**Background**
Buildings that must keep lifts, pumps and smoke fans running in a fire feed them through rigid busway. We need the section that ends such a run: a fire-resistant, insulated busway length with five conductors (N, L1, L2, L3, earth) and one plug-in outlet for a tap-off box. It is used indoors. We expect to sell 2,000 a year.

**Goals**
- Carry 630 A at 415 V, 50 Hz, losing at most 120 W, with a housing rise of at most 55 K.
- Withstand 20 kA for 1 s (40 kA peak), and 12 kA for 1 s to earth.
- Keep the circuit whole for 90 minutes at 750 °C, and give smoke no flue.
- Feed 250 A at the outlet. Earth must connect at least 10 mm before the live poles.
- IP2X with the outlet open; IP40 installed, with a box fitted.
- Let the closed end be opened with hand tools in 75 mm of free space.
- Works cost at most €300.

**Constraints**
- At most 900 mm long, 170 wide, 135 high and 20 kg.
- IEC 61439-6; 1,000 V insulation, with at least 8 mm clearance and 14 mm creepage.
- Joint pack: five upright blades in the order above, without holes, bare for 48 mm. Live blades are 4 x 50.8 mm, earth 2 x 50.8, all gaps 13.
- Joint side plates: two M8 bolts a side, 75 mm apart, 107 behind the blade tips; mating faces 128 apart.
- Tap-off box: contacts at 17 mm pitch across the run, alternating between two rows 55 apart. Jaws up to 16 mm wide stand 3 to 3.5 open, and grip contacts 4 thick and 30 long, from 34 to 50 below the outlet's face.
- The box weighs 20 kg and rests on top (proof load 600 N). A binding box pulls with 200 N.
- The underside lies on 41 mm strut hangers.
- Earth stud: M10, for a 95 mm² lug.

**Design reasoning**

All sizes are in mm. x runs from the closed end to the blade tips; heights are from the bars' axis.

**What the ratings ask of the metal**

1. **Copper, at the blades' section throughout.** The joint pack fixes the live blades at 4 x 50.8, or 201 mm² with rounded edges. That gives 630 / 201 = 3.1 A/mm². Loss is 3 x 630² x 0.021 x 0.78 / 201 = 97 W; I book 100 W. Aluminium of the same section would lose about 1.6 times as much, some 155 W, and miss the 120 W limit.

2. **The fault sets the supports.** At 40 kA peak, bars 17 apart repel with 2 x 10⁻⁷ x 40,000² / 0.017 = 18.8 kN/m. Where the bars stand apart inside the housing, they need solid teeth between them.

**A tight stack that opens only at the outlet**

3. **Bars on edge, pressed together.** Five bars lying flat side by side would be 254 wide, against 170 allowed. Bars on edge with 13 gaps all along would fit, but the gaps would be a flue and raise reactance. So the insulated bars touch, in a stack 27.5 wide.

4. **Local spread.** The bars stand apart over 180 at the outlet, then close up again. Beyond the covers they fan out at 35° to the joint's spacing; L2 runs straight into its blade.

5. **Insulation in two layers.** Each bar has 0.3 of mica tape for the fire and 0.65 of heat-shrink sleeve for daily service. Mica sheet lines the webs. The sleeves run 15 past the bars' tails and are pinched shut, which leaves about 30 of creepage between poles even if a seal opens.

**A housing that survives 750 °C**

6. **Folded galvanised steel.** Aluminium melts at about 660 °C. Two 1.9 channels stand back to back with flanges outward, between two 1.52 covers. At 2,000 a year, laser and press brake need no dedicated dies, which serves the cost limit.

7. **Bulges over the spread.** The bars are 70 wide at the outlet, and the webs only 28.5 apart. Each web is cut down to a sill there and closed by a welded hat. The hats measure 104 over both, inside the covers' 145.

8. **No flue, and mouldings that don't melt.** Soft ceramic fibre board fills the room above and below the stack, between the clamp blocks. The mouldings are glass-filled thermoset (BMC), since a thermoplastic would melt.

**Keeping pressure on a stack of uncertain width**

9. **Springs set the force, the stack sets the width.** Its 25 layers scatter by 1.15 either way. Bolts pulled tight on spacers of nominal width would leave a thin stack loose. Instead, each of 12 M6 tie bolts carries 21 disc springs in series. The nut goes 5 turns past the point where the discs stop rattling, for 690 N. I expect the sleeves to creep by about 0.5. Seven discs, set to 630 N, would then leave a pair of bolts 0.9 kN, under the fault push of 1.15; 21 discs leave it 1.26 kN. The blocks and the end insulator inside are 25.5 wide. The thinnest stack is 26.35, and 25.8 once it has crept, so neither takes the springs' force.

10. **Six clamp stations, 82 apart on each side of the outlet.** I estimate the peak push on a web at 14 N/mm, so a pair of bolts sees 14 x 82 = 1.15 kN against its 1.38 kN, or 1.26 after the creep. A fourth station at each side would make the section 970 long, over the limit.

11. **Joggled tie plates.** They bear only on the middle 36 of the web, which can follow the stack while the covers hold the flanges. Bending is 690 x (32.5 - 9) / 83 = 195 MPa; S355 allows 355. The screw slots in covers and cap let each channel stand up to 1.5 out of place.

**An outlet without moving parts**

12. **The live bars are their own contacts.** Brazed tabs on four live bars would add four pieces and four joints to the cost. A notch 3 deep and a coined nose 2 thick let the jaws grip the bar itself. 187 mm² remains, so 3.4 A/mm² at 630 A.

13. **Earth first.** The earth bar is only 2 thick, so it does get a brazed contact. Its top stands at 37 and live copper at 22.4, a lead of 14.6.

14. **Fixed finger guards, not a shutter.** A shutter adds moving parts and cost. A moulded guard spans each live well and leaves two slots of at most 7.7, too narrow for a 12 mm finger. Its foot sits in the bar's notch and stops the bar from sliding. The guards stop neither dust nor a wire, so a steel lid lies on the socket's face whenever no box is fitted. Two M6 screws hold it, and only a tool takes it off. Their holes lie outside the bulges, so they don't open the housing when a box takes the lid's place. While the lid is off and no box is on, the guards are the only protection.

15. **The socket stops under the cover.** Four lugs take the 200 N pull. Each edge strip of the cover carries two lugs between its screws, and bends at the worse one with 42.5 N x 168 mm = 7.1 N m, or about 90 MPa, and as much at the slot for the lid's screw; this steel usually yields well above 140.

**A path to earth for 12 kA**

16. **A copper link from earth bar to far bulge.** Copper needs about 84 mm² for 1 s. The bar has 101, and 88 at a bolt hole. Two M10 bolts bond the link to the bulge, and a third is the earth stud. A copper ring carries the lug's current past the steel.

**Making**

- Covers, lid, channels, bulges: laser, press brake, powder coat with contact seats masked. Bulges and nuts are welded to the channels first.
- End cap: one folded blank with welded mitres.
- Bars: cranked, coined and notched on the press, then tinned.
- Earth contact: sawn from bevelled strip, rebated, brazed on.
- Link and terminal ring: laser cut and tinned; the link is bent.
- Socket, support, cleats, blocks, end insulator: compression moulded with draft. One cleat moulding serves all four places, and one block all ten.
- Tie plates: blanked, joggled, pierced, zinc plated.
- Barriers sawn; liners and pads die-cut.
- Bought: mica tape, sleeves, screws, bolts, nuts, washers, disc springs.

**Assembly**

1. Braze the earth contact on, and tin it with its bar. Tape, sleeve and test each bar; put the M10 bolts through the link, then bolt it to the earth bar.
2. Weld and coat the channels.
3. Stand the near channel on the bench. Add its tie plates, the lower tie bolts, liners, blocks, barriers, cleats and the socket support.
4. Lay in the bars, tips in line. Add the upper cleats, bolts, end insulator, blocks, barriers and liners; silicone adhesive holds the end insulator to the near liner.
5. Slide on the far channel. Drop in the socket, which keys the live bars, then add the far tie plates and set the springs.
6. Add the copper ring, tighten the earth nuts, stick on the socket's pads and fit the top cover and the lid.
7. Turn over, fit the bottom cover, slide on the cap.
8. Test continuity and insulation.

**Check against the brief**

- Size: met, 806 x 152 x 118.5 over cap and screw heads, within 900 x 170 x 135.
- Mass: met. A sum of the pieces comes to about 17.3 kg, of 20 allowed.
- Loss: met by calculation, 100 W against 120. Housing rise: to be tested; I expect about 35 K.
- 20 kA and 40 kA peak: to be tested. Once the sleeves have crept, a pair of bolts still presses with about 1.26 kN against a push of 1.15; both the creep and the push are estimates.
- Earth fault: to be tested. The calculated margins are thin: 88 mm² of copper against 84, and about 210 mm² of steel round the bonding bolts' heads against 207, but the terminal's hole close by cuts that to about 204, just short. The earth bulge needs 1.9 sheet instead of 1.52, which gives about 255.
- 90 minutes at 750 °C: to be tested. Smoke: board fills the room above and below the stack, between the clamp blocks; tightness to be tested.
- 250 A outlet: to be tested. Earth lead: met with the box held square, 14.6 from top to top and 11.6 from the foot of the earth contact's bevel, against 10. A tilt of about 1.2° would use up the difference; if the box's guides allow more, the earth contact must be taller.
- IP2X: to be tested. The 7.7 slots keep out a 12.5 mm ball; the tapered tip of the test finger enters them, and should stop about 6 short of live copper. IP40: to be tested, with a box and with the lid.
- Clearance: met, 13 at the blades against 8. Creepage: estimated at 18 at its shortest, round the link's bolt heads, against 14; to be measured.
- IEC 61439-6: not shown yet; its design verification is still to be done, including the dielectric test for 1,000 V insulation.
- Opening the end: met, four screws and 65 of travel in the 75 free.
- 200 N pull: met by calculation only where all four lugs share it. A box that binds on one side can put it all on one edge strip, at about 180 MPa; the cover then needs a steel of guaranteed yield, such as S250GD, or screws nearer the outlet. 600 N proof load: to be tested.
- Joint blades, tap-off and stud interfaces: met as dimensioned. The ears stand 128 apart on a stack of nominal width, and follow its scatter of 1.15 either way; whether the side plates take that is still to be asked of the buyer. Hangers: met where the strut lies clear of the bottom screws' heads.
- Cost: not costed; the €300 stays open until the pieces and the work are priced. Sheet work without dies, bars as contacts and repeated mouldings serve it.

design.py (build123d, millimetres) builds the pieces and their assembly, and ends with product, the parts list, where each made piece names the folder of its shop programs. Its other words: bodies: what moves as one, the first standing still; joins: how the copies of a body hold; joints: a tree, each at 0 in the pose drawn; after: joints that move first; stops: copies that meet at the end of a range; order: each copy with the way it comes from, and how far; show: about six seconds of the product at work; stands: false if it is held, hung or bolted down; mounted: what a wall, door or bench holds; comes_out: pulls right out; part_of: the larger machine; carries: the load of its use; yearly: how many are made in a year; spec: the ratings, loads, sizes and flows of such a product; tools: tool points with their payload. Part 1 of 2:

FILE: design.py
"""Fire-resistant sandwich busway, 630 A, 415 V, 3P + N + PE: end section with one tap-off socket.

Long pieces are drawn about the bars' axis, with x = 0 at the outer face of the end cap.
"""

import math

from build123d import *


# Housing sheet
SHEET = 1.52  # 16 gauge
BEND_R = 1.5
CHANNEL_T = 1.9  # 14 gauge
CHANNEL_R = 1.6
M6 = 6
M6_PITCH = 1
M6_CLEAR = 6.6
M10 = 10
M10_PITCH = 1.5

# Covers
WIDTH = 145
HEIGHT = 104
COVER_START = SHEET + BEND_R  # clear of the cap's bends
HOUSING_END = 678
LIP = 14
COVER_INSIDE = HEIGHT / 2 - SHEET
SCREW_Y = 25
SCREW_SLOT = (9, M6_CLEAR)  # across, under the head: each channel stands where the stack puts it, within 1.5
CAP_SCREW_X = 48
COVER_SCREW_X = (92, 182, 587, 631)
SCREW_X = (CAP_SCREW_X, *COVER_SCREW_X)  # the same screws stand underneath

# Outlet lid
LID = (130, 138)
LID_FACE, LID_RUN = 102, 2.5  # width raised over the socket's face, and the run of the joggles down to the cover
LID_SCREW_Y = 61  # outside the bulges, so that the holes don't open the housing when the lid is off

# End cap
CAP_LENGTH = 66
CAP_WIDTH = 152
CAP_RIM = 19
CAP_PLAY = 0.45  # two coats of powder and the scatter of the bends
CAP_TOP = HEIGHT / 2 + CAP_PLAY + SHEET

# Bars: PE has half the section of the live ones; the gaps between the blades are alike, for the joint pack's plates
POLES = N, L1, L2, L3, PE = -2, -1, 0, 1, 2  # places in the stack, from near to far
BAR_H = 50.8  # 2 inch flat
LIVE_T = 4
BAR_T = {pole: LIVE_T / 2 if pole == PE else LIVE_T for pole in POLES}
EDGE_LAND = 1  # flat between the two rounds of an edge
BAR_START = 40
BAR_END = 806
BLADE = 48
BLADE_GAP = 13
BLADE_BEVEL = {pole: BAR_T[pole] / 5 for pole in POLES}  # leads the blade in between the joint pack's splice plates
CRANK_R = {pole: 4 * BAR_T[pole] for pole in POLES}
FAN_ANGLE = 35
FAN_X = {N: 743, L1: 740, L3: 740, PE: 735}
TAP_X = 354
TAP_PITCH = 17
SPREAD = 180  # length over which the bars stand apart at the tap
SPREAD_ANGLE = {N: 45, L1: 30, L2: 5, L3: 30, PE: 45}

# Knurl of the blades, coined into both faces
PIT_D = 1.2
PIT_DEPTH = 0.4
PIT_PITCH = 3.5
PIT_COLUMNS, PIT_ROWS = 13, 14

# Bar insulation
MICA = 0.3  # tape of 0.15, half-lapped, as wound
SLEEVE = 0.65  # as shrunk onto the taped bar, from a tube of 45 x 0.5
SLEEVE_LAP = 3  # past the tape at the blade
SLEEVE_TAIL = 15  # past the bar's tail: 31 of creepage from pole to pole, even if the seal opens
MICA_TAIL = 8
PINCH = 4  # length over which tape and sleeve close behind the copper
SLEEVE_END = BAR_END - BLADE
INSULATION = MICA + SLEEVE
STACK_W = sum(t + 2 * INSULATION for t in BAR_T.values())  # its 25 layers scatter by 1.15 either way
STACK_TOP = BAR_H / 2 + INSULATION

# Middles of the bars: stack and blades are centred in the housing, and PE with its contact's lap is centred in its well
COPPER_Y = {pole: (sum(BAR_T[p] for p in POLES if p < pole) - sum(BAR_T[p] for p in POLES if p > pole)) / 2 for pole in POLES}
STACK_Y = {pole: COPPER_Y[pole] + pole * 2 * INSULATION for pole in POLES}
BLADE_Y = {pole: COPPER_Y[pole] + pole * BLADE_GAP for pole in POLES}
TAP_Y = {pole: pole * TAP_PITCH - (LIVE_T - BAR_T[pole]) / 2 for pole in POLES}

# Contacts for a 250 A tap-off box: its jaws grip the bared faces of the live bars, 30 x 20 under a notch in their edge
CONTACT_L = 30
CONTACT_LAP = 20  # of the earth contact on its bar
CONTACT_TOP = 37  # of the earth contact, which so leads the live copper by 14.6, and of the finger guards
CONTACT_NOSE = 2  # enters jaws that stand 3 to 3.5 open at rest
CONTACT_BEVEL = 3  # height of the lead-in
NOTCH_DEPTH = 3
NOTCH_R = 1
NOTCH_L = CONTACT_L + 2 * NOTCH_R
NOTCH_Z = BAR_H / 2 - NOTCH_DEPTH
GUARD_T = 2.5  # at its foot: the jaws pass it without gripping
GUARD_PLAY = 0.4  # in the notch
BARED_L = NOTCH_L + 2
BARED_FOOT = 2  # the insulation stands this high above the support's deck

# Side channels and their ears
CHANNEL_START = SHEET
LINER_T = 0.5
WEB_IN = STACK_W / 2 + LINER_T
WEB_OUT = WEB_IN + CHANNEL_T
WEB_FLAT = 93  # most that may lie against a web, between its bends
SILL_DEPTH = 35  # below the bars' axis
FLANGE_Y = 68  # clear of the covers' bends on the thickest stack
RELIEF = 0.8  # a slit that the 1 mm wire of IP40 can't pass
RELIEF_Y = 22.5
MOUTH_R = 6
MOUTH_H = 100  # the bend fills the flanges' reliefs, which would else open into the joint
WEB_END = HOUSING_END - MOUTH_R - RELIEF
EAR_Y = 64
EAR_END = 713
EAR_H = 96
EAR_R = 1
EAR_SLOT_X = 699
EAR_SLOT_PITCH = 75
EAR_SLOT = (15, 9)  # ISO 273 clearance for M8

# Bulges
BULGE_LENGTH = 250
BULGE_Y = 52
BULGE_H = 96.6
BULGE_FOOT = 26
BULGE_NOTCH_Y = WEB_OUT + SHEET + BEND_R

# Socket
SOCKET_L = 120
SOCKET_W = 100
SOCKET_R = 2
SOCKET_TOP = HEIGHT / 2 + 1
SOCKET_PLAY = 0.6
ROW_X = 27.5
WELL = (38, 17.5)  # takes jaws 16 wide down to the deck
LEDGE = 1
LEDGE_FALL = 1.5
MOUTH_DEPTH = 10
MOUTH_FLARE = 14
WINDOW_R = 1.5
FACE_R = 1
WALL = 2.5
DRAFT = 1
WING = (10, 84)  # reach and width of the wings under the cover
STOP = (9, 11)  # reach and width of the lugs at the wings' ends
STOP_Y = 35.5
STOP_GAP = 0.3  # under the cover
PAD = (7.5, 56)
PAD_T = 6
PAD_SQUEEZE = 2
WING_T = 2
WING_TOP = COVER_INSIDE - PAD_T + PAD_SQUEEZE
PARTING = WING_TOP - WING_T / 2
RIB = 3
RIB_R = 0.7
GUSSET_H = 14
COMB_T = 4
COMB_LAP = 8  # the combs reach this far down over the support's ends
GROOVE_PLAY = 0.3
ROOT_R = 1
WINDOWS = {pole: (-ROW_X if pole % 2 else ROW_X, pole * TAP_PITCH) for pole in POLES}
LIVE_WINDOWS = [WINDOWS[pole] for pole in POLES if pole != PE]

# Socket support
SUPPORT_L = 113  # 0.4 of play to each drafted comb
SUPPORT_W = 92
SUPPORT_R = 4
SUPPORT_RIBS = 3
SUPPORT_LEAD = 1

# Cleats on the spread bars, with x from the middle of the tap
CLEAT_T = 12
CLEAT_H = 38
CLEAT_STEM = 22
CLEAT_LAP = 10
CLEAT_PLAY = 0.3
CLEAT_X = SOCKET_L / 2 + WING[0] + CLEAT_PLAY + CLEAT_T / 2
CLEAT_NOTCH = CLEAT_T + 2 * CLEAT_PLAY

# End insulator, clamp blocks, fire barriers, liners, tie bolts and their plates
# At 40 kA peak the stack pushes on each web with 14 N/mm, which is 1.15 kN on each pair of tie bolts; their springs press with 1.38 kN,
# and with 1.26 kN once the sleeves have crept by 0.5.
WEB_TRAVEL = 1  # left to each web before it meets the blocks
PACKING_W = STACK_W - 2 * WEB_TRAVEL
PACKING_H = COVER_INSIDE - STACK_TOP
PACKING_PLAY = 0.3
BMC_WALL = 4
BMC_R = 2
TIE_PITCH = 82
TIE_Z = 32.5
TIE_PLATE = (22, 84)
TIE_PLATE_T = 4.76  # 3/16 inch
TIE_PLATE_R = 3
TIE_SEAT = 36  # length that bears on the web, over the bars
JOGGLE, JOGGLE_RUN = 1, 6  # the ends stand off the web
BULGE_TIE = (BULGE_LENGTH + BULGE_FOOT) / 2
TIE_X = sorted(TAP_X + side * (BULGE_TIE + n * TIE_PITCH) for side in (-1, 1) for n in range(3))
INSULATOR_TIE_X, *BLOCK_X = TIE_X
BLOCK_L = BULGE_FOOT
BARRIER_L = TIE_PITCH - BLOCK_L - PACKING_PLAY
BARRIER_X = [x + TIE_PITCH / 2 for x in TIE_X if x + TIE_PITCH in TIE_X]
TAP_BARRIER_L = 2 * CLEAT_X - CLEAT_NOTCH
INSULATOR_W = PACKING_W  # under the thinnest stack, even once its sleeves have crept
INSULATOR_START = 2
INSULATOR_END = INSULATOR_TIE_X + BLOCK_L / 2
LINER_LAP = 3  # covers the web's cut edge, and lets the far short liner pass the earth link on its way in
LONG_LINER = (INSULATOR_START, TAP_X - BULGE_LENGTH / 2 + LINER_LAP)
SHORT_LINER = (TAP_X + BULGE_LENGTH / 2 - LINER_LAP, WEB_END)
TAP_LINER = (242, 88)

# Earth link, with x from the middle of the tap
LINK_T = 3.04  # 11 gauge
LINK_W = 40
LINK_R = 2
LINK_X, LINK_Z = -0.5, 20.5  # middle of its crank
LINK_ANGLE = 45
LINK_LEG = 48  # on the bar
LINK_FOOT = 122  # on the bulge
LINK_PALM = (39, 74)  # the foot's end: beyond the cleat, where the bolts' heads have room, and above the sill, which passes under it
LINK_DROP = 7.5  # of the bar's bolts below the link's middle
LINK_HOLES = [(-x, -LINK_DROP) for x in (18.5, 35.5)]
TERMINAL_HOLE = (96, -17.5)
BOND_X, BOND_PITCH = 109, 50
BOND_HOLES = [(BOND_X, TERMINAL_HOLE[1] + side * BOND_PITCH / 2) for side in (-1, 1)]
EARTH_HOLES = [*BOND_HOLES, TERMINAL_HOLE]
M6_SQUARE, M10_SQUARE, BOND_SQUARE = 6.6, 11, 12  # holes for the bolts' square necks: in the copper, and in the bulge
SQUARE_R = 0.5
TERMINAL_D = 26  # seat for the palm of a 95 mm2 lug
TERMINAL_CLEAR = 28
LINK_ROOM = 2
LINK_IN = TAP_Y[PE] + BAR_T[PE] / 2
LINK_OUT = BULGE_Y - SHEET
LINK_RUN = (LINK_OUT - LINK_IN - LINK_T) / math.tan(math.radians(LINK_ANGLE))

# Standard parts: M6, and M10 for the earth bolts
SCREW_L = 12
PAN_D, PAN_H, PAN_RIM, PAN_CROWN = 12, 4.6, 1.85, 6.8
RECESS_D, RECESS_W, RECESS_DEPTH = 6.4, 1.2, 3
TIE_L, FOOT_TIE_L = 70, 80
HEX_AF, HEX_HEAD_H, NUT_H = 10, 4, 5.2
LOCK_NUT_H = 6
EARTH_AF, EARTH_NUT_H = 16, 8.4
HEX_BLANK, HEX_CHAMFER = 1.19, 0.1  # of the width across flats
TIP = 0.6
LINK_BOLT_L, EARTH_BOLT_L = 16, 25
LINK_HEAD, EARTH_HEAD = (16, 3.5), (22, 5.4)
NECK_L, NECK_OVER = 4, 0.2  # the square is this much wider than the thread
WELD_NUT_AF, WELD_NUT_H, PILOT_D, PILOT_H, PILOT_HOLE = 11, 5, 7.9, 0.75, 8.1
WASHER_BORE = 6.4
CONICAL_D, CONICAL_T = 14, 1.5
SERRATED_D, SERRATED_T = 11, 0.7
EARTH_BORE, EARTH_WASHER_D, EARTH_WASHER_T = 10.5, 23, 2.5
DISC_D, DISC_BORE, DISC_T, DISC_FREE = 12.5, 6.2, 0.7, 1
DISC_LAND = 0.3
DISCS = 21  # in series on each tie bolt; an odd number, so that the last bears with its eye on the nut
TIE_TURNS = 5  # of the nut, from where the discs stop rattling: 690 N, and 1.3 left before they are flat at 855 N
DISC_H = DISC_FREE - TIE_TURNS * M6_PITCH / DISCS

AXIS_Z = CAP_TOP + SERRATED_T + PAN_H
CAP_TRAVEL = 110
UNSCREW = 360 * SCREW_L / M6_PITCH
FROM_LEFT = (Align.MIN, Align.CENTER)
FROM_BELOW = (Align.CENTER, Align.MIN)
STANDING = (Align.CENTER, Align.CENTER, Align.MIN)
HANGING = (Align.CENTER, Align.CENTER, Align.MAX)


def folded(plane, corners, radii=None, thickness=SHEET):
    """Section of a bent sheet whose middle runs through the corners; radii are the inside ones."""
    radii = radii or [BEND_R] * (len(corners) - 2)
    with BuildSketch(plane) as section:
        with BuildLine():
            FilletPolyline(*corners, radius=[r + thickness / 2 for r in radii])
        trace(line_width=thickness)
    return section.sketch


def screw_places(stations):
    return [(x, y) for x in stations for y in (-SCREW_Y, SCREW_Y)]


def tie_places(stations):
    return [(x, z) for z in (-TIE_Z, TIE_Z) for x in stations]


# Housing


def make_bottom_cover():
    """A shallow channel, drawn lips down with its outer face at z = 0."""
    y, z = (WIDTH - SHEET) / 2, -SHEET / 2
    with BuildPart() as cover:
        section = folded(Plane.YZ.offset(COVER_START), [(-y, -LIP), (-y, z), (y, z), (y, -LIP)])
        extrude(section, HOUSING_END - COVER_START, dir=(1, 0, 0))
        with BuildSketch(), Locations(*screw_places(SCREW_X)):
            SlotOverall(*SCREW_SLOT, rotation=90)
        extrude(amount=-SHEET, mode=Mode.SUBTRACT)
    return cover.part


def make_top_cover():
    """The same channel with the socket's opening."""
    with BuildPart() as cover:
        add(make_bottom_cover())
        with BuildSketch(), Locations((TAP_X, 0)):
            RectangleRounded(SOCKET_L + 2 * SOCKET_PLAY, SOCKET_W + 2 * SOCKET_PLAY, SOCKET_R)
            with GridLocations(0, 2 * LID_SCREW_Y, 1, 2):  # for the lid's screws
                SlotOverall(*SCREW_SLOT, rotation=90)
        extrude(amount=-SHEET, mode=Mode.SUBTRACT)
    return cover.part


def make_far_channel():
    """Web with outward flanges, cut down to a sill at the tap; past the covers it steps out into the joint ear.

    The step is stitch-welded to the ends of both flanges. The seats of the tie plates, and of the covers round each screw, are left bare of powder.
    """
    y, z = WEB_IN + CHANNEL_T / 2, COVER_INSIDE - CHANNEL_T / 2
    step_x, ear_y = HOUSING_END + CHANNEL_T / 2, EAR_Y - CHANNEL_T / 2
    with BuildPart() as channel:
        section = folded(Plane.YZ.offset(CHANNEL_START), [(FLANGE_Y, z), (y, z), (y, -z), (FLANGE_Y, -z)], [CHANNEL_R, CHANNEL_R], CHANNEL_T)
        extrude(section, HOUSING_END - CHANNEL_START, dir=(1, 0, 0))
        with BuildSketch(Plane.XY.offset(-SILL_DEPTH)), Locations((TAP_X, 0)):  # room for the spread bars
            RectangleRounded(BULGE_LENGTH - 2 * SHEET, 2 * (BULGE_Y - SHEET), BEND_R)
        extrude(amount=HEIGHT, mode=Mode.SUBTRACT)
        with Locations((TAP_X, y)), GridLocations(2 * CLEAT_X, 0, 2, 1):  # notches in the sill for the lower cleats
            Box(CLEAT_NOTCH, CHANNEL_T, 2 * CLEAT_H, mode=Mode.SUBTRACT)
        with BuildSketch(), Locations((HOUSING_END, 0)):  # bend relief
            RectangleRounded(2 * (HOUSING_END - WEB_END), 2 * RELIEF_Y, BEND_R)
        extrude(amount=HEIGHT / 2, both=True, mode=Mode.SUBTRACT)
        with Locations((WEB_END + RELIEF / 2, y)):
            Box(RELIEF, CHANNEL_T, WEB_FLAT)
        ear = folded(Plane.XY, [(WEB_END, y), (step_x, y), (step_x, ear_y), (EAR_END, ear_y)], [MOUTH_R, CHANNEL_R], CHANNEL_T)
        with BuildSketch() as step:
            add(ear)
            split(bisect_by=Plane.YZ.offset(WEB_END + RELIEF))
        extrude(amount=EAR_H / 2, both=True)
        with BuildSketch():
            add(step.sketch)
            split(bisect_by=Plane.ZX.offset(WEB_OUT + MOUTH_R), keep=Keep.BOTTOM)
        extrude(amount=MOUTH_H / 2, both=True)
        fillet(channel.edges().filter_by(Axis.Y).group_by(Axis.X)[-1], EAR_R)
        with BuildSketch(Plane.XZ), Locations((EAR_SLOT_X, 0)), GridLocations(0, EAR_SLOT_PITCH, 1, 2):
            SlotOverall(*EAR_SLOT, rotation=90)
        extrude(amount=-EAR_Y, mode=Mode.SUBTRACT)
        with BuildSketch(Plane.XZ), Locations(*tie_places(TIE_X)):
            Circle(M6_CLEAR / 2)
        extrude(amount=-WEB_OUT, mode=Mode.SUBTRACT)
        with Locations(*[(x, SCREW_Y) for x in SCREW_X]):  # seats of the weld nuts
            Hole(PILOT_HOLE / 2)
        with Locations((TAP_X, LID_SCREW_Y, COVER_INSIDE)):  # seat of the lid's nut, in the upper flange only
            Hole(PILOT_HOLE / 2, COVER_INSIDE)
    return channel.part


def make_near_channel():
    with BuildPart() as channel:
        mirror(make_far_channel(), about=Plane.XZ)
    return channel.part


def make_side_bulge():
    """A hat over the channel's opening; it stands between the flanges and props them where the web is cut away."""
    x, toe = (BULGE_LENGTH - SHEET) / 2, BULGE_LENGTH / 2 + BULGE_FOOT
    foot_y, crown_y = WEB_OUT + SHEET / 2, BULGE_Y - SHEET / 2
    with BuildPart() as bulge:
        hat = folded(Plane.XY, [(-toe, foot_y), (-x, foot_y), (-x, crown_y), (x, crown_y), (x, foot_y), (toe, foot_y)])
        extrude(hat, BULGE_H / 2, both=True)
        with BuildSketch(Plane.YZ):  # the feet clear the channel's bends
            Rectangle(BULGE_NOTCH_Y, HEIGHT, align=FROM_LEFT)
            Rectangle(BULGE_NOTCH_Y, WEB_FLAT, align=FROM_LEFT, mode=Mode.SUBTRACT)
        extrude(amount=toe, both=True, mode=Mode.SUBTRACT)
        with BuildSketch(Plane.XZ), Locations(*tie_places((-BULGE_TIE, BULGE_TIE))):
            Circle(M6_CLEAR / 2)
        extrude(amount=-BULGE_Y, mode=Mode.SUBTRACT)
    return bulge.part


def make_earth_bulge():
    """The far bulge, with holes for the two bonding bolts and the earth terminal; it is left bare of powder under link and washers."""
    with BuildPart() as bulge:
        add(make_side_bulge())
        with BuildSketch(Plane.XZ), Locations((LINK_X, LINK_Z)):
            with Locations(*BOND_HOLES):
                RectangleRounded(BOND_SQUARE, BOND_SQUARE, SQUARE_R)
            with Locations(TERMINAL_HOLE):
                Circle(TERMINAL_CLEAR / 2)
        extrude(amount=-BULGE_Y, mode=Mode.SUBTRACT)
    return bulge.part


def tie_section(length):
    """A joggled strip along y, with its seat on z = 0."""
    seat, low, high = TIE_SEAT / 2, TIE_PLATE_T / 2, TIE_PLATE_T / 2 + JOGGLE
    half = [(seat, low), (seat + JOGGLE_RUN, high), (length / 2, high)]
    return folded(Plane.YZ, [*[(-y, z) for y, z in reversed(half)], *half], [TIE_PLATE_T] * 4, TIE_PLATE_T)


def make_tie_plate():
    """Brings the force of two sprung tie bolts to the middle of a web, which can so follow the stack while the covers hold its flanges.

    It is zinc plated and lies on bare sheet, so that it earths itself and both bolts.
    """
    with BuildPart() as plate:
        extrude(tie_section(TIE_PLATE[1]), TIE_PLATE[0] / 2, both=True)
        corners = plate.edges().filter_by(Axis.Z).group_by(Axis.Y)
        fillet(corners[0] + corners[-1], TIE_PLATE_R)
        with Locations(*tie_places([0])):
            Hole(M6_CLEAR / 2)
    return plate.part


def make_end_cap():
    """One blank: an end plate with two side rims, and two lipped arms that lap over the covers; the mitres are welded and dressed."""
    mid, y, z = SHEET / 2, (CAP_WIDTH - SHEET) / 2, CAP_TOP - SHEET / 2
    bend = BEND_R + SHEET  # a relief stays open where three bends meet
    lip_z = CAP_TOP - CAP_RIM
    with BuildPart() as cap:
        back = folded(Plane.XZ, [(mid, 0), (mid, z), (CAP_LENGTH, z)])
        extrude(back, CAP_WIDTH / 2 - bend, both=True)
        arm = folded(Plane.YZ.offset(bend), [(-y, lip_z), (-y, z), (y, z), (y, lip_z)])
        extrude(arm, CAP_LENGTH - bend, dir=(1, 0, 0))
        rims = folded(Plane.XY, [(CAP_RIM, -y), (mid, -y), (mid, y), (CAP_RIM, y)])
        extrude(rims, CAP_TOP - bend, dir=(0, 0, 1))
        mirror(about=Plane.XY)
        with BuildSketch(), Locations(*screw_places([CAP_SCREW_X])):
            SlotOverall(*SCREW_SLOT, rotation=90)
        extrude(amount=CAP_TOP, both=True, mode=Mode.SUBTRACT)
    return cap.part


def make_outlet_lid():
    """Lies on the socket's face and shuts its wells whenever no box is fitted; its joggled edges are screwed down through the cover."""
    low, high = (HEIGHT + SHEET) / 2, SOCKET_TOP + SHEET / 2
    half = [(LID_FACE / 2, high), (LID_FACE / 2 + LID_RUN, low), (LID[1] / 2, low)]
    with BuildPart() as lid:
        section = folded(Plane.YZ, [*[(-y, z) for y, z in reversed(half)], *half])
        extrude(section, LID[0] / 2, both=True)
        corners = lid.edges().filter_by(Axis.Z).group_by(Axis.Y)
        fillet(corners[0] + corners[-1], SOCKET_R)
        with BuildSketch(), GridLocations(0, 2 * LID_SCREW_Y, 1, 2):
            SlotOverall(*SCREW_SLOT, rotation=90)
        extrude(amount=HEIGHT, mode=Mode.SUBTRACT)
    return lid.part


# Conductors


def bar_corners(pole, start=BAR_START, end=BAR_END):
    """Corners of a bar's middle line: in the stack, spread at the tap, in the stack, fanned at the joint."""
    stack, tap, blade = STACK_Y[pole], TAP_Y[pole], BLADE_Y[pole]
    tap_run = abs(tap - stack) / math.tan(math.radians(SPREAD_ANGLE[pole]))
    fan_run = abs(blade - stack) / math.tan(math.radians(FAN_ANGLE))
    left, right = TAP_X - SPREAD / 2, TAP_X + SPREAD / 2
    spread = [(left - tap_run, stack), (left, tap), (right, tap), (right + tap_run, stack)]
    fan = [(FAN_X[pole] - fan_run, stack), (FAN_X[pole], blade)] if pole in FAN_X else []
    return [(start, stack), *spread, *fan, (end, blade)]


def bar_body(pole, cover=0, start=BAR_START, end=BAR_END):
    """The bar's section, grown by its cover, swept along its middle line."""
    with BuildPart() as body:
        with BuildLine() as middle:
            FilletPolyline(*bar_corners(pole, start, end), radius=CRANK_R[pole])
        with BuildSketch(Plane.YZ.offset(start)), Locations((STACK_Y[pole], 0)):
            RectangleRounded(BAR_T[pole] + 2 * cover, BAR_H + 2 * cover, (BAR_T[pole] - EDGE_LAND) / 2 + cover)
        sweep(path=middle.wire())
    return body.part


def knurled_bar(pole):
    """A bar with both faces of its blade bevelled at the tip and knurled."""
    faces = [Plane((BAR_END - BLADE / 2, BLADE_Y[pole] + side * BAR_T[pole] / 2, 0), (1, 0, 0), (0, -side, 0)) for side in (-1, 1)]
    with BuildPart() as bar:
        add(bar_body(pole))
        with BuildSketch(), Locations((BAR_END, BLADE_Y[pole])), GridLocations(0, BAR_T[pole], 1, 2):
            RegularPolygon(BLADE_BEVEL[pole], 4)
        extrude(amount=BAR_H, both=True, mode=Mode.SUBTRACT)
        with Locations(*faces), GridLocations(PIT_PITCH, PIT_PITCH, PIT_COLUMNS, PIT_ROWS):
            Cone(PIT_D / 2, 0, PIT_DEPTH, align=STANDING, mode=Mode.SUBTRACT)
    return bar.part


def coined_bar(pole):
    """A live bar also gets a vee in both faces along the floor of its notch, which leaves a nose that opens the jaw."""
    with BuildPart() as bar:
        add(knurled_bar(pole))
        if pole != PE:
            with BuildSketch(Plane.YZ.offset(TAP_X + WINDOWS[pole][0])), Locations((TAP_Y[pole], NOTCH_Z)), PolarLocations(0, 2):
                Polygon((CONTACT_NOSE / 2, 0), (LIVE_T / 2, -CONTACT_BEVEL), (LIVE_T / 2, CONTACT_BEVEL), align=None)
            extrude(amount=CONTACT_L / 2, both=True, mode=Mode.SUBTRACT)
    return bar.part


def notch(play=0):
    """The cut in a bar's upper edge, about the middle of its window."""
    with BuildPart() as cut:
        with BuildSketch(Plane.XZ), Locations((0, NOTCH_Z + play)):
            RectangleRounded(NOTCH_L - 2 * play, BAR_H, NOTCH_R, align=FROM_BELOW)
        extrude(amount=TAP_PITCH / 2, both=True)
    return cut.part


def notched_bar(pole):
    """The notch keys a live bar to its finger guard, so that it can't slip along the stack; on PE it locates the contact."""
    with BuildPart() as bar:
        add(coined_bar(pole))
        add(Pos(TAP_X, 0) * Pos(*WINDOWS[pole]) * notch(), mode=Mode.SUBTRACT)
    return bar.part


def make_neutral_bar():
    return notched_bar(N)


def make_l1_bar():
    return notched_bar(L1)


def make_l2_bar():
    return notched_bar(L2)


def make_l3_bar():
    return notched_bar(L3)


def make_earth_bar():
    with BuildPart() as bar:
        add(notched_bar(PE))
        with BuildSketch(Plane.XZ), Locations((TAP_X + LINK_X, LINK_Z)), Locations(*LINK_HOLES):
            RectangleRounded(M6_SQUARE, M6_SQUARE, SQUARE_R)  # for the link's bolts
        extrude(amount=-BULGE_Y, mode=Mode.SUBTRACT)
    return bar.part


def nosed_strip(foot, length):
    """A strip as thick as a live bar, from this height up to a bevelled nose that opens a jaw."""
    shoulder = CONTACT_TOP - CONTACT_BEVEL
    with BuildPart() as strip:
        with BuildSketch(Plane.YZ):
            Polygon((0, foot), (LIVE_T / 2, foot), (LIVE_T / 2, shoulder), (CONTACT_NOSE / 2, CONTACT_TOP), (0, CONTACT_TOP), align=None)
            mirror(about=Plane.YZ)
        extrude(amount=length / 2, both=True)
    return strip.part


def make_earth_contact():
    """Its shoulder sits in PE's notch and its lap is brazed to the bar's far face, so that the jaw meets one thickness all the way down."""
    with BuildPart() as tab:
        add(nosed_strip(NOTCH_Z - CONTACT_LAP, CONTACT_L))
        with Locations((0, (BAR_T[PE] - LIVE_T) / 2, NOTCH_Z)):  # rebate for the bar
            Box(CONTACT_L, BAR_T[PE], CONTACT_LAP, align=HANGING, mode=Mode.SUBTRACT)
    return tab.part


def bared(pole):
    """What is trimmed out of a bar's insulation: a patch in its well, and on PE the seats of the link and of its bolts' heads.

    The wells are staggered, so no two live patches face each other.
    """
    with BuildPart() as patches:
        with Locations((TAP_X, 0, BARED_FOOT)), Locations(WINDOWS[pole]):
            Box(BARED_L, TAP_PITCH, BAR_H, align=STANDING)
        if pole == PE:
            with Locations((TAP_X + LINK_X - LINK_LEG / 2, LINK_IN + LINK_T / 2)):
                Box(LINK_LEG + 2 * LINK_ROOM, LINK_T, BAR_H, align=STANDING)
            (right, z), (left, _) = LINK_HOLES
            with BuildSketch(Plane.XZ.offset(-TAP_Y[PE])), Locations((TAP_X + LINK_X + (left + right) / 2, LINK_Z + z)):
                SlotCenterToCenter(right - left, LINK_HEAD[0] + LINK_ROOM)
            extrude(amount=LINK_T)
    return patches.part


def covered_bar(pole, cover, tail, end):
    """A bar with its cover, which runs on past the copper's tail and is pinched flat there."""
    start, face = BAR_START - tail, BAR_T[pole] / 2 + cover
    with BuildPart() as body:
        add(bar_body(pole, cover, start, end))
        with BuildSketch(Plane((0, STACK_Y[pole], 0))):
            Polygon((start, cover), (BAR_START - PINCH, cover), (BAR_START, face), (start, face), align=None)
            mirror(about=Plane.XZ)
        extrude(amount=BAR_H, both=True, mode=Mode.SUBTRACT)
    return body.part


def taped_bar(pole):
    return covered_bar(pole, MICA, MICA_TAIL, SLEEVE_END - SLEEVE_LAP)


def mica_wrap(pole):
    """Half-lapped mica tape whose turns bond to each other; it insulates the bar through a fire."""
    with BuildPart() as wrap:
        add(taped_bar(pole))
        add(bar_body(pole), mode=Mode.SUBTRACT)
        add(bared(pole), mode=Mode.SUBTRACT)
    return wrap.part


def sleeve(pole):
    """Heat-shrink sleeve as shrunk; its tail is pinched shut on a strip of hot-melt adhesive."""
    with BuildPart() as tube:
        add(covered_bar(pole, INSULATION, SLEEVE_TAIL, SLEEVE_END))
        add(taped_bar(pole), mode=Mode.SUBTRACT)
        add(bar_body(pole), mode=Mode.SUBTRACT)
        add(bared(pole), mode=Mode.SUBTRACT)
    return tube.part


def make_neutral_wrap():
    return mica_wrap(N)


def make_l1_wrap():
    return mica_wrap(L1)


def make_l2_wrap():
    return mica_wrap(L2)


def make_l3_wrap():
    return mica_wrap(L3)


def make_earth_wrap():
    return mica_wrap(PE)


def make_neutral_sleeve():
    return sleeve(N)


def make_l1_sleeve():
    return sleeve(L1)


def make_l2_sleeve():
    return sleeve(L2)


def make_l3_sleeve():
    return sleeve(L3)


def make_earth_sleeve():
    return sleeve(PE)


def make_earth_link():
    """A cranked strap: two bolts through the PE bar hold its leg, and its palm takes the two bonding bolts and the terminal's."""
    near, far = LINK_IN + LINK_T / 2, LINK_OUT - LINK_T / 2
    with BuildPart() as link:
        strap = folded(Plane.XY, [(-LINK_LEG, near), (-LINK_RUN / 2, near), (LINK_RUN / 2, far), (LINK_FOOT, far)], [LINK_T, LINK_T], LINK_T)
        extrude(strap, LINK_W / 2, both=True)
        with BuildSketch(Plane.XZ.offset(-LINK_OUT)), Locations((LINK_FOOT, LINK_W / 2)):
            Rectangle(*LINK_PALM, align=Align.MAX)
        extrude(amount=LINK_T)
        fillet(link.edges().filter_by(Axis.Y), LINK_R)
        with BuildSketch(Plane.XZ):
            with Locations(*LINK_HOLES):
                RectangleRounded(M6_SQUARE, M6_SQUARE, SQUARE_R)
            with Locations(*EARTH_HOLES):
                RectangleRounded(M10_SQUARE, M10_SQUARE, SQUARE_R)
        extrude(amount=-BULGE_Y, mode=Mode.SUBTRACT)
    return link.part


def make_earth_terminal():
    """A copper ring that lies on the link and stands out through the bulge, so that a lug's current passes through no steel."""
    with BuildPart() as ring:
        with BuildSketch():
            Circle(TERMINAL_D / 2)
            RectangleRounded(M10_SQUARE, M10_SQUARE, SQUARE_R, mode=Mode.SUBTRACT)
        extrude(amount=LINK_T)
    return ring.part


# Insulators


def bar_grooves(thicknesses, way, mouth, grown=0):
    """A drafted groove for each bar, seen along the bars: from its upper (1) or lower (-1) edge to the height of the mouth."""
    floor = way * (STACK_TOP + grown)
    with BuildSketch(Plane.YZ) as grooves:
        for pole, thickness in thicknesses.items():
            narrow = thickness / 2 + INSULATION + GROOVE_PLAY + grown
            wide = narrow + abs(mouth - floor) * math.tan(math.radians(DRAFT))
            with Locations((TAP_Y[pole], 0)):
                groove = Polygon((-narrow, floor), (narrow, floor), (wide, mouth), (-wide, mouth), align=None)
            fillet(groove.vertices().sort_by_distance((TAP_Y[pole], floor))[:2], narrow - GROOVE_PLAY - EDGE_LAND / 2)
    return grooves.sketch


def level(part, z, but=()):
    """The edges that lie flat at this height."""
    return ShapeList(edge for edge in part.edges() if edge not in but and all(abs(end.Z - z) < 0.001 for end in edge.vertices()))


def window(z, flare=0, wall=0):
    """Outline of a well at this height, widened by the mouth's flare and by a wall round it."""
    with BuildSketch(Plane.XY.offset(z)) as outline:
        RectangleRounded(*(size + 2 * (flare + wall) for size in WELL), WINDOW_R + wall)
    return outline.sketch


def flared_well(top, wall=0):
    """The room for a tap-off's jaw: a flared mouth, and a sloping ledge that leads it on into the well round the bar."""
    ledge, slope = SOCKET_TOP - MOUTH_DEPTH, math.tan(math.radians(MOUTH_FLARE))
    throat = ledge - LEDGE_FALL
    with BuildPart() as well:
        loft([window(throat, 0, wall), *[window(z, LEDGE + (z - ledge) * slope, wall) for z in (ledge, top)]], ruled=True)
        extrude(window(throat, 0, wall), -throat, taper=DRAFT)
    return well.part


def socket_grooves():
    """The bars' ways through combs and wells, notched like the bars, so that each finger guard keeps a foot."""
    foot = notch(GUARD_PLAY)
    with BuildPart() as grooves:  # PE's is as wide as the others, since its link may draw it aside
        extrude(bar_grooves(dict.fromkeys(POLES, LIVE_T), 1, -COMB_LAP), SOCKET_L, both=True)
        with Locations(*LIVE_WINDOWS):
            add(foot, mode=Mode.SUBTRACT)
    return grooves.part


def socket_hollow():
    """The room under the socket's face, between its combs."""
    ceiling = SOCKET_TOP - WALL
    with BuildPart() as hollow:
        with BuildSketch(Plane.XY.offset(ceiling)):
            Rectangle(SOCKET_L - 2 * COMB_T, WIDTH)
        extrude(amount=-ceiling - COMB_LAP, taper=-DRAFT)
        fillet(hollow.edges().filter_by(Axis.Y).group_by(Axis.Z)[-1], ROOT_R)
    return hollow.part


def make_socket():
    """Face with five flared wells that stand on the support; a comb at each end straddles the bars and carries a wing.

    A finger guard spans each live well over the bar's edge. It leaves two slots under 8 wide for the jaw's leaves (IP2X).
    Four lugs on the wings stop it under the cover, so that it can't be drawn off the support.
    """
    ceiling = SOCKET_TOP - WALL
    comb, wing_under = (SOCKET_L - COMB_T) / 2, WING_TOP - WING_T
    tube, well = flared_well(ceiling, WALL), flared_well(SOCKET_TOP)
    with BuildPart() as guard:
        with BuildSketch(Plane.XY.offset(NOTCH_Z + GUARD_PLAY)):
            Rectangle(WELL[0] + WALL, GUARD_T)
        extrude(amount=CONTACT_TOP - NOTCH_Z - GUARD_PLAY, taper=DRAFT)
        fillet(guard.edges().filter_by(Axis.X).group_by(Axis.Z)[-1], RIB_R)
    with BuildPart() as gusset:
        with BuildSketch(Plane.XY.offset(wing_under)), Locations((comb, 0)):
            Rectangle(WING[0], RIB, align=FROM_LEFT)
        extrude(amount=-GUSSET_H, taper=DRAFT)
        split(bisect_by=Plane((comb + WING[0], 0, wing_under), z_dir=(-GUSSET_H, 0, WING[0])))
    with BuildPart() as socket:
        with BuildSketch(Plane.XY.offset(PARTING)):
            RectangleRounded(SOCKET_L, SOCKET_W, SOCKET_R)
        extrude(amount=SOCKET_TOP - PARTING, taper=DRAFT)
        with BuildSketch(Plane.XY.offset(PARTING)):  # the combs clear the earth link and the liner
            RectangleRounded(SOCKET_L, SUPPORT_W, SOCKET_R)
        extrude(amount=-PARTING - COMB_LAP, taper=DRAFT)
        add(socket_hollow(), mode=Mode.SUBTRACT)
        face_edges = level(socket, ceiling)
        with Locations(*WINDOWS.values()):
            add(tube)
        fillet(level(socket, ceiling, but=face_edges), ROOT_R)
        with Locations(*WINDOWS.values()):
            add(well, mode=Mode.SUBTRACT)
        fillet(socket.faces().sort_by(Axis.Z)[-1].edges(), FACE_R)
        with BuildSketch(Plane.XY.offset(PARTING)):  # wings
            RectangleRounded(SOCKET_L + 2 * WING[0], WING[1], SOCKET_R)
            Rectangle(2 * comb, SOCKET_W, mode=Mode.SUBTRACT)
        extrude(amount=WING_T / 2, both=True, taper=DRAFT)
        fillet(socket.edges(Select.NEW), ROOT_R)
        with PolarLocations(0, 2), GridLocations(0, TAP_PITCH, 1, len(POLES) - 1):
            add(gusset.part)
        fillet(socket.edges(Select.NEW), RIB_R)
        with BuildSketch(Plane.XY.offset(PARTING)), PolarLocations(comb, 2), GridLocations(0, 2 * STOP_Y, 1, 2):  # lugs
            RectangleRounded(COMB_T / 2 + STOP[0], STOP[1], WINDOW_R, align=FROM_LEFT)
        extrude(amount=COVER_INSIDE - STOP_GAP - PARTING, taper=DRAFT)
        with Locations(*LIVE_WINDOWS):
            add(guard.part)
        add(socket_grooves(), mode=Mode.SUBTRACT)
    return socket.part


def make_socket_pad():
    """Squeezed between a wing and the top cover, it keeps the socket from rattling in the gap of its lugs."""
    with BuildPart() as pad:
        with BuildSketch():
            RectangleRounded(*PAD, WINDOW_R)
        extrude(amount=PAD_T)
    return pad.part


def make_socket_support():
    """A hollow cradle with two runners on the channels' sills: a groove for each bar, and a deck that floors the wells.

    Cross ribs tie the teeth together against the bars' short-circuit forces.
    """
    with BuildPart() as support:
        with BuildSketch():
            RectangleRounded(SUPPORT_L, SUPPORT_W, SUPPORT_R)
        extrude(amount=-SILL_DEPTH, taper=-DRAFT)
        extrude(bar_grooves(BAR_T, -1, 0), SUPPORT_L, both=True, mode=Mode.SUBTRACT)
        chamfer(support.edges().group_by(Axis.Z)[-1], SUPPORT_LEAD)
        with BuildPart(mode=Mode.SUBTRACT) as pockets:
            with BuildSketch(Plane.XY.offset(-WALL)):
                RectangleRounded(SUPPORT_L - 2 * WALL, SUPPORT_W - 2 * WALL, SUPPORT_R - WALL)
            extrude(amount=WALL - SILL_DEPTH, taper=-DRAFT)
            extrude(bar_grooves(BAR_T, -1, 0, WALL), SUPPORT_L, both=True, mode=Mode.SUBTRACT)
            with BuildSketch(Plane.XY.offset(-WALL)), GridLocations(ROW_X, 0, SUPPORT_RIBS, 1):
                Rectangle(RIB, SUPPORT_W)
            extrude(amount=WALL - SILL_DEPTH, taper=DRAFT, mode=Mode.SUBTRACT)
            with BuildSketch(Plane.XY.offset(-STACK_TOP)), GridLocations(0, WEB_IN + WEB_OUT, 1, 2):
                Rectangle(SUPPORT_L, WALL)
            extrude(amount=STACK_TOP - SILL_DEPTH, taper=DRAFT, mode=Mode.SUBTRACT)
            fillet(pockets.edges().filter_by_position(Axis.Z, RIB_R - SILL_DEPTH, 0), RIB_R)
    return support.part


def make_bar_cleat():
    """Half a clamp for the spread bars: its teeth brace them beside their cranks, and its stem bears on a cover and props it.

    The lower half stands in the sills' notches, and holds the upper one by half laps in their outer teeth.
    """
    lap_w = SUPPORT_W / 2 + TAP_Y[N]
    with BuildPart() as cleat:
        for side in (-1, 1):
            with BuildSketch(Plane.YZ) as outline:
                with Locations((0, CLEAT_PLAY)):
                    Rectangle(SUPPORT_W, CLEAT_H - CLEAT_PLAY, align=FROM_BELOW)
                    Rectangle(CLEAT_STEM, COVER_INSIDE - CLEAT_PLAY, align=FROM_BELOW)
                for end, mode in ((side, Mode.ADD), (-side, Mode.SUBTRACT)):
                    with Locations((end * (SUPPORT_W - lap_w) / 2, CLEAT_PLAY)):
                        Rectangle(lap_w, CLEAT_LAP, mode=mode)
                add(Plane.YZ.to_local_coords(bar_grooves(BAR_T, 1, -CLEAT_LAP)), mode=Mode.SUBTRACT)
                fillet([v for v in outline.vertices() if abs(v.Y - STACK_TOP) > LIVE_T], BMC_R)
            extrude(amount=side * CLEAT_T / 2, taper=DRAFT)
    return cleat.part


def make_clamp_block():
    """Hangs on a tie bolt and bears on the bars' edges. It is narrower than the thinnest stack, and so takes none of the springs' force."""
    height, bolt_z = PACKING_H - PACKING_PLAY, TIE_Z - STACK_TOP
    floor = bolt_z + M6_CLEAR / 2 + BMC_WALL
    with BuildPart() as block:
        with BuildSketch(Plane.XZ):
            RectangleRounded(BLOCK_L, height, BMC_R, align=FROM_BELOW)
        extrude(amount=PACKING_W / 2, taper=DRAFT)
        with BuildSketch(Plane.XZ.offset(PACKING_W / 2)), Locations((0, floor)):
            RectangleRounded(BLOCK_L - 2 * BMC_WALL, height - BMC_WALL - floor, BMC_R, align=FROM_BELOW)
        extrude(amount=(BMC_WALL - PACKING_W) / 2, taper=DRAFT, mode=Mode.SUBTRACT)
        with BuildSketch(Plane.XZ), Locations((0, bolt_z)):
            Circle(M6_CLEAR / 2)
        extrude(amount=PACKING_W / 2, taper=-DRAFT, mode=Mode.SUBTRACT)
        mirror(about=Plane.XZ)
    return block.part


def make_end_insulator():
    """A cored fork round the bars' tails, which keeps them off the cap and the covers."""
    throat = BAR_START - SLEEVE_TAIL - PACKING_PLAY
    boss = M6_CLEAR / 2 + BMC_WALL
    back = INSULATOR_START + BMC_WALL
    with BuildPart() as insulator:
        with BuildSketch(Plane.XZ) as fork:
            with Locations((INSULATOR_START, 0)):
                Rectangle(INSULATOR_END - INSULATOR_START, 2 * (COVER_INSIDE - PACKING_PLAY), align=FROM_LEFT)
            with Locations((throat, 0)):
                Rectangle(INSULATOR_END, 2 * (STACK_TOP + PACKING_PLAY), align=FROM_LEFT, mode=Mode.SUBTRACT)
            corners = fork.vertices().group_by(Axis.X)
            fillet(corners[0] + corners[-1], BMC_R)
        extrude(amount=INSULATOR_W / 2, taper=DRAFT)
        with BuildSketch(Plane.XZ.offset(INSULATOR_W / 2)), Locations((back, 0)):
            RectangleRounded(throat - BMC_WALL - back, 2 * STACK_TOP, BMC_R, align=FROM_LEFT)
            with GridLocations(0, STACK_TOP + COVER_INSIDE, 1, 2):
                RectangleRounded(INSULATOR_TIE_X - boss - back, PACKING_H - 2 * BMC_WALL, BMC_R, align=FROM_LEFT)
        extrude(amount=(BMC_WALL - INSULATOR_W) / 2, taper=DRAFT, mode=Mode.SUBTRACT)
        with BuildSketch(Plane.XZ), Locations(*tie_places([INSULATOR_TIE_X])):
            Circle(M6_CLEAR / 2)
        extrude(amount=INSULATOR_W / 2, taper=-DRAFT, mode=Mode.SUBTRACT)
        mirror(about=Plane.XZ)
    return insulator.part


def barrier(length, height):
    with BuildPart() as strip:
        with BuildSketch(Plane.YZ):
            Rectangle(STACK_W, height, align=FROM_BELOW)
        extrude(amount=length / 2, both=True)
    return strip.part


def make_fire_barrier():
    """A strip of soft board, ripped to the width of its lot's stack; it fills the room between the bars' edges and a cover, so that it is no flue."""
    return barrier(BARRIER_L, PACKING_H)


def make_tap_barrier():
    """The same board between the sills; it shields the socket support from the bottom cover."""
    return barrier(TAP_BARRIER_L, COVER_INSIDE - SILL_DEPTH)


def liner(start, end):
    """Mica sheet between the stack and a web, hung on the tie bolts."""
    with BuildPart() as sheet:
        with BuildSketch():
            with Locations((start, 0)):
                RectangleRounded(end - start, WEB_FLAT, BEND_R, align=FROM_LEFT)
            with Locations(*tie_places([x for x in TIE_X if start < x < end])):
                Circle(M6_CLEAR / 2, mode=Mode.SUBTRACT)
        extrude(amount=LINER_T)
    return sheet.part


def make_long_liner():
    return liner(*LONG_LINER)


def make_short_liner():
    return liner(*SHORT_LINER)


def make_tap_liner():
    """Mica sheet inside the near bulge, where the bared neutral faces it."""
    with BuildPart() as sheet:
        with BuildSketch():
            RectangleRounded(*TAP_LINER, BEND_R)
        extrude(amount=LINER_T)
    return sheet.part


# Standard parts


def shank(length, thread=M6):
    with BuildPart() as rod:
        Cylinder(thread / 2, length, align=HANGING)
        chamfer(rod.edges().sort_by(Axis.Z)[0], TIP)
    return rod.part


def hexagon(height, flats=HEX_AF):
    """A hexagon on z = 0 with its corners chamfered at both ends."""
    with BuildPart() as blank:
        Cylinder(HEX_BLANK * flats / 2, height, align=STANDING)
        chamfer(blank.edges().filter_by(GeomType.CIRCLE), HEX_CHAMFER * flats)
        with BuildSketch():
            RegularPolygon(flats / 2, 6, major_radius=False)
        extrude(amount=height, mode=Mode.INTERSECT)
    return blank.part


def make_pan_screw():
    with BuildPart() as screw:
        with BuildSketch(Plane.XZ):
            with BuildLine():
                Polyline((PAN_CROWN / 2, PAN_H), (0, PAN_H), (0, 0), (PAN_D / 2, 0), (PAN_D / 2, PAN_RIM))
                RadiusArc((PAN_CROWN / 2, PAN_H), (PAN_D / 2, PAN_RIM), PAN_H)
            make_face()
        revolve(axis=Axis.Z)
        add(shank(SCREW_L))
        for plane in (Plane.XZ, Plane.YZ):
            with BuildSketch(plane):
                Polygon((0, PAN_H - RECESS_DEPTH), (RECESS_D / 2, PAN_H), (-RECESS_D / 2, PAN_H), align=None)
            extrude(amount=RECESS_W / 2, both=True, mode=Mode.SUBTRACT)
    return screw.part


def hex_bolt(length):
    with BuildPart() as bolt:
        add(hexagon(HEX_HEAD_H))
        add(shank(length))
    return bolt.part


def make_tie_bolt():
    return hex_bolt(TIE_L)


def make_foot_bolt():
    """The tie bolt that also passes through the bulges' feet."""
    return hex_bolt(FOOT_TIE_L)


def make_tie_nut():
    """An all-metal lock nut, since the springs load it too lightly to keep a plain one set."""
    with BuildPart() as nut:
        add(hexagon(LOCK_NUT_H))
        Hole(M6 / 2)
    return nut.part


def make_link_nut():
    with BuildPart() as nut:
        add(hexagon(NUT_H))
        Hole(M6 / 2)
    return nut.part


def make_earth_nut():
    with BuildPart() as nut:
        add(hexagon(EARTH_NUT_H, EARTH_AF))
        Hole(M10 / 2)
    return nut.part


def make_weld_nut():
    """As welded, with its projections melted down; the pilot centres it in the flange."""
    with BuildPart() as nut:
        with BuildSketch():
            RegularPolygon(WELD_NUT_AF / 2, 6, major_radius=False)
        extrude(amount=WELD_NUT_H - PILOT_H)
        Cylinder(PILOT_D / 2, PILOT_H, align=HANGING)
        Hole(M6 / 2)
    return nut.part


def cup_bolt(thread, length, head):
    """Its wide head spreads the preload over the copper, and its square neck keeps it from turning."""
    radius, height = head[0] / 2, head[1]
    with BuildPart() as bolt:
        with BuildSketch(Plane.XZ):
            with BuildLine():
                Polyline((0, height), (0, 0), (radius, 0))
                TangentArc((0, height), (radius, 0), tangent=(1, 0))
            make_face()
        revolve(axis=Axis.Z)
        add(shank(length, thread))
        with BuildSketch():
            RectangleRounded(thread + NECK_OVER, thread + NECK_OVER, SQUARE_R)
        extrude(amount=-NECK_L)
    return bolt.part


def make_link_bolt():
    """8.5 kN bears on the PE bar with 54 MPa, which copper carries even where the braze has softened it."""
    return cup_bolt(M6, LINK_BOLT_L, LINK_HEAD)


def make_earth_bolt():
    """21 kN bears on the half-hard link with 81 MPa."""
    return cup_bolt(M10, EARTH_BOLT_L, EARTH_HEAD)


def washer(outside, thickness, bore=WASHER_BORE):
    with BuildPart() as ring:
        Cylinder(outside / 2, thickness, align=STANDING)
        Hole(bore / 2)
    return ring.part


def make_conical_washer():
    """Pressed flat, as tightened."""
    return washer(CONICAL_D, CONICAL_T)


def make_earth_washer():
    """Conical too, and pressed flat."""
    return washer(EARTH_WASHER_D, EARTH_WASHER_T, EARTH_BORE)


def make_disc_pack():
    """Disc springs in series, as set; the first bears with its rim on the tie plate, the last with its eye on the nut."""
    inner, outer = DISC_BORE / 2, DISC_D / 2
    cone = [(outer - DISC_LAND, 0), (outer, 0), (outer, DISC_T), (inner + DISC_LAND, DISC_H), (inner, DISC_H), (inner, DISC_H - DISC_T)]
    cup = [(r, DISC_H - z) for r, z in reversed(cone)]
    with BuildPart() as pack:
        with BuildSketch(Plane.XZ):
            for n in range(DISCS):
                with Locations((0, n * DISC_H)):
                    Polygon(*(cup if n % 2 else cone), align=None)
        revolve(axis=Axis.Z)
    return pack.part


def make_serrated_washer():
    """Its teeth bite through the powder coat, and so earth the sheet under it."""
    return washer(SERRATED_D, SERRATED_T)

# Places of the copies
AXIS = Pos(0, 0, AXIS_Z)
OVER = AXIS * Rot(180, 0, 0)  # turned over about the bars' axis
BOTH = (AXIS, OVER)
TO_NEAR, TO_FAR, INWARD = Rot(90, 0, 0), Rot(-90, 0, 0), Rot(180, 0, 0)
TAP = Pos(TAP_X, 0, 0)

CLEATS = [AXIS * TAP * Rot(0, turn, 0) * Pos(x, 0, 0) for turn in (0, 180) for x in (-CLEAT_X, CLEAT_X)]
PADS = [AXIS * TAP * Pos(side * (SOCKET_L + WING[0]) / 2, 0, WING_TOP - PAD_SQUEEZE / 2) for side in (-1, 1)]  # squeezed by a third, but drawn free, into wing and cover
COVER_SEATS = [half * Pos(x, y, HEIGHT / 2) for half in BOTH for x, y in screw_places(COVER_SCREW_X)]
CAP_SEATS = [half * Pos(x, y, CAP_TOP) for half in BOTH for x, y in screw_places([CAP_SCREW_X])]
WELD_NUTS = [Pos(x, y, 0) * half * Pos(0, 0, COVER_INSIDE - CHANNEL_T) * INWARD for y in (SCREW_Y, -SCREW_Y) for half in BOTH for x in SCREW_X]
LID_SEATS = [AXIS * Pos(TAP_X, y, HEIGHT / 2 + SHEET) for y in (LID_SCREW_Y, -LID_SCREW_Y)]
LID_NUTS = [AXIS * Pos(TAP_X, y, COVER_INSIDE - CHANNEL_T) * INWARD for y in (LID_SCREW_Y, -LID_SCREW_Y)]
FOOT_X = (TAP_X - BULGE_TIE, TAP_X + BULGE_TIE)
TIE_Y = {x: WEB_OUT + (SHEET if x in FOOT_X else 0) for x in TIE_X}  # on a web, or on a bulge's foot
TIE_PLATES = [half * Pos(x, y, 0) * TO_FAR for half in BOTH for x, y in TIE_Y.items()]
TIES = [(x, TIE_Y[x] + JOGGLE + TIE_PLATE_T, z) for x, z in tie_places(TIE_X)]
TIE_HEADS = [AXIS * Pos(x, -y, z) * TO_NEAR for x, y, z in TIES if x not in FOOT_X]
FOOT_HEADS = [AXIS * Pos(x, -y, z) * TO_NEAR for x, y, z in TIES if x in FOOT_X]
TIE_TAILS = [AXIS * Pos(x, y, z) * TO_FAR for x, y, z in TIES]
LINK = AXIS * TAP * Pos(LINK_X, 0, LINK_Z)
LINK_BOLTS = [LINK * Pos(x, LINK_IN - BAR_T[PE], z) * TO_FAR for x, z in LINK_HOLES]
LINK_SEATS = [bolt * Pos(0, 0, BAR_T[PE] + LINK_T) for bolt in LINK_BOLTS]
EARTH_BOLTS = [LINK * Pos(x, LINK_OUT - LINK_T, z) * TO_FAR for x, z in EARTH_HOLES]
TERMINAL = EARTH_BOLTS[-1] * Pos(0, 0, LINK_T)
LUG_SEAT = TERMINAL * Pos(0, 0, LINK_T)  # with a palm 5 thick, two threads stand out of the nut; the bond isn't loosened for it
EARTH_SEATS = [*[bolt * Pos(0, 0, LINK_T + SHEET) for bolt in EARTH_BOLTS[:-1]], LUG_SEAT]

if __name__ == "__main__":
    bar_cleat, clamp_block, fire_barrier = make_bar_cleat(), make_clamp_block(), make_fire_barrier()
    socket_pad, tie_plate = make_socket_pad(), make_tie_plate()
    long_liner, short_liner = make_long_liner(), make_short_liner()
    pan_screw, tie_bolt, foot_bolt = make_pan_screw(), make_tie_bolt(), make_foot_bolt()
    link_bolt, earth_bolt, disc_pack = make_link_bolt(), make_earth_bolt(), make_disc_pack()
    tie_nut, link_nut, earth_nut, weld_nut = make_tie_nut(), make_link_nut(), make_earth_nut(), make_weld_nut()
    earth_washer, conical_washer, serrated_washer = make_earth_washer(), make_conical_washer(), make_serrated_washer()

    assembly = Compound(children=[
        AXIS * Pos(0, 0, HEIGHT / 2) * make_top_cover(),  # Top cover-1
        OVER * Pos(0, 0, HEIGHT / 2) * make_bottom_cover(),  # Bottom cover-1
        AXIS * make_far_channel(),  # Far channel-1
        AXIS * make_near_channel(),  # Near channel-1
        AXIS * TAP * make_earth_bulge(),  # Earth bulge-1
        OVER * TAP * make_side_bulge(),  # Side bulge-1
        AXIS * make_end_cap(),  # End cap-1
        AXIS * TAP * make_outlet_lid(),  # Outlet lid-1
        *[place * tie_plate for place in TIE_PLATES],  # Tie plate
        AXIS * make_neutral_bar(),  # Neutral bar-1
        AXIS * make_l1_bar(),  # L1 bar-1
        AXIS * make_l2_bar(),  # L2 bar-1
        AXIS * make_l3_bar(),  # L3 bar-1
        AXIS * make_earth_bar(),  # Earth bar-1
        AXIS * TAP * Pos(*WINDOWS[PE]) * make_earth_contact(),  # Earth contact-1
        AXIS * make_neutral_wrap(),  # Neutral wrap-1
        AXIS * make_l1_wrap(),  # L1 wrap-1
        AXIS * make_l2_wrap(),  # L2 wrap-1
        AXIS * make_l3_wrap(),  # L3 wrap-1
        AXIS * make_earth_wrap(),  # Earth wrap-1
        AXIS * make_neutral_sleeve(),  # Neutral sleeve-1
        AXIS * make_l1_sleeve(),  # L1 sleeve-1
        AXIS * make_l2_sleeve(),  # L2 sleeve-1
        AXIS * make_l3_sleeve(),  # L3 sleeve-1
        AXIS * make_earth_sleeve(),  # Earth sleeve-1
        AXIS * TAP * make_socket(),  # Socket-1
        *[place * socket_pad for place in PADS],  # Socket pad
        AXIS * TAP * make_socket_support(),  # Socket support-1
        *[place * bar_cleat for place in CLEATS],  # Bar cleat
        AXIS * Pos(0, (INSULATOR_W - STACK_W) / 2, 0) * make_end_insulator(),  # End insulator-1
        *[half * Pos(x, 0, STACK_TOP) * clamp_block for half in BOTH for x in BLOCK_X],  # Clamp block
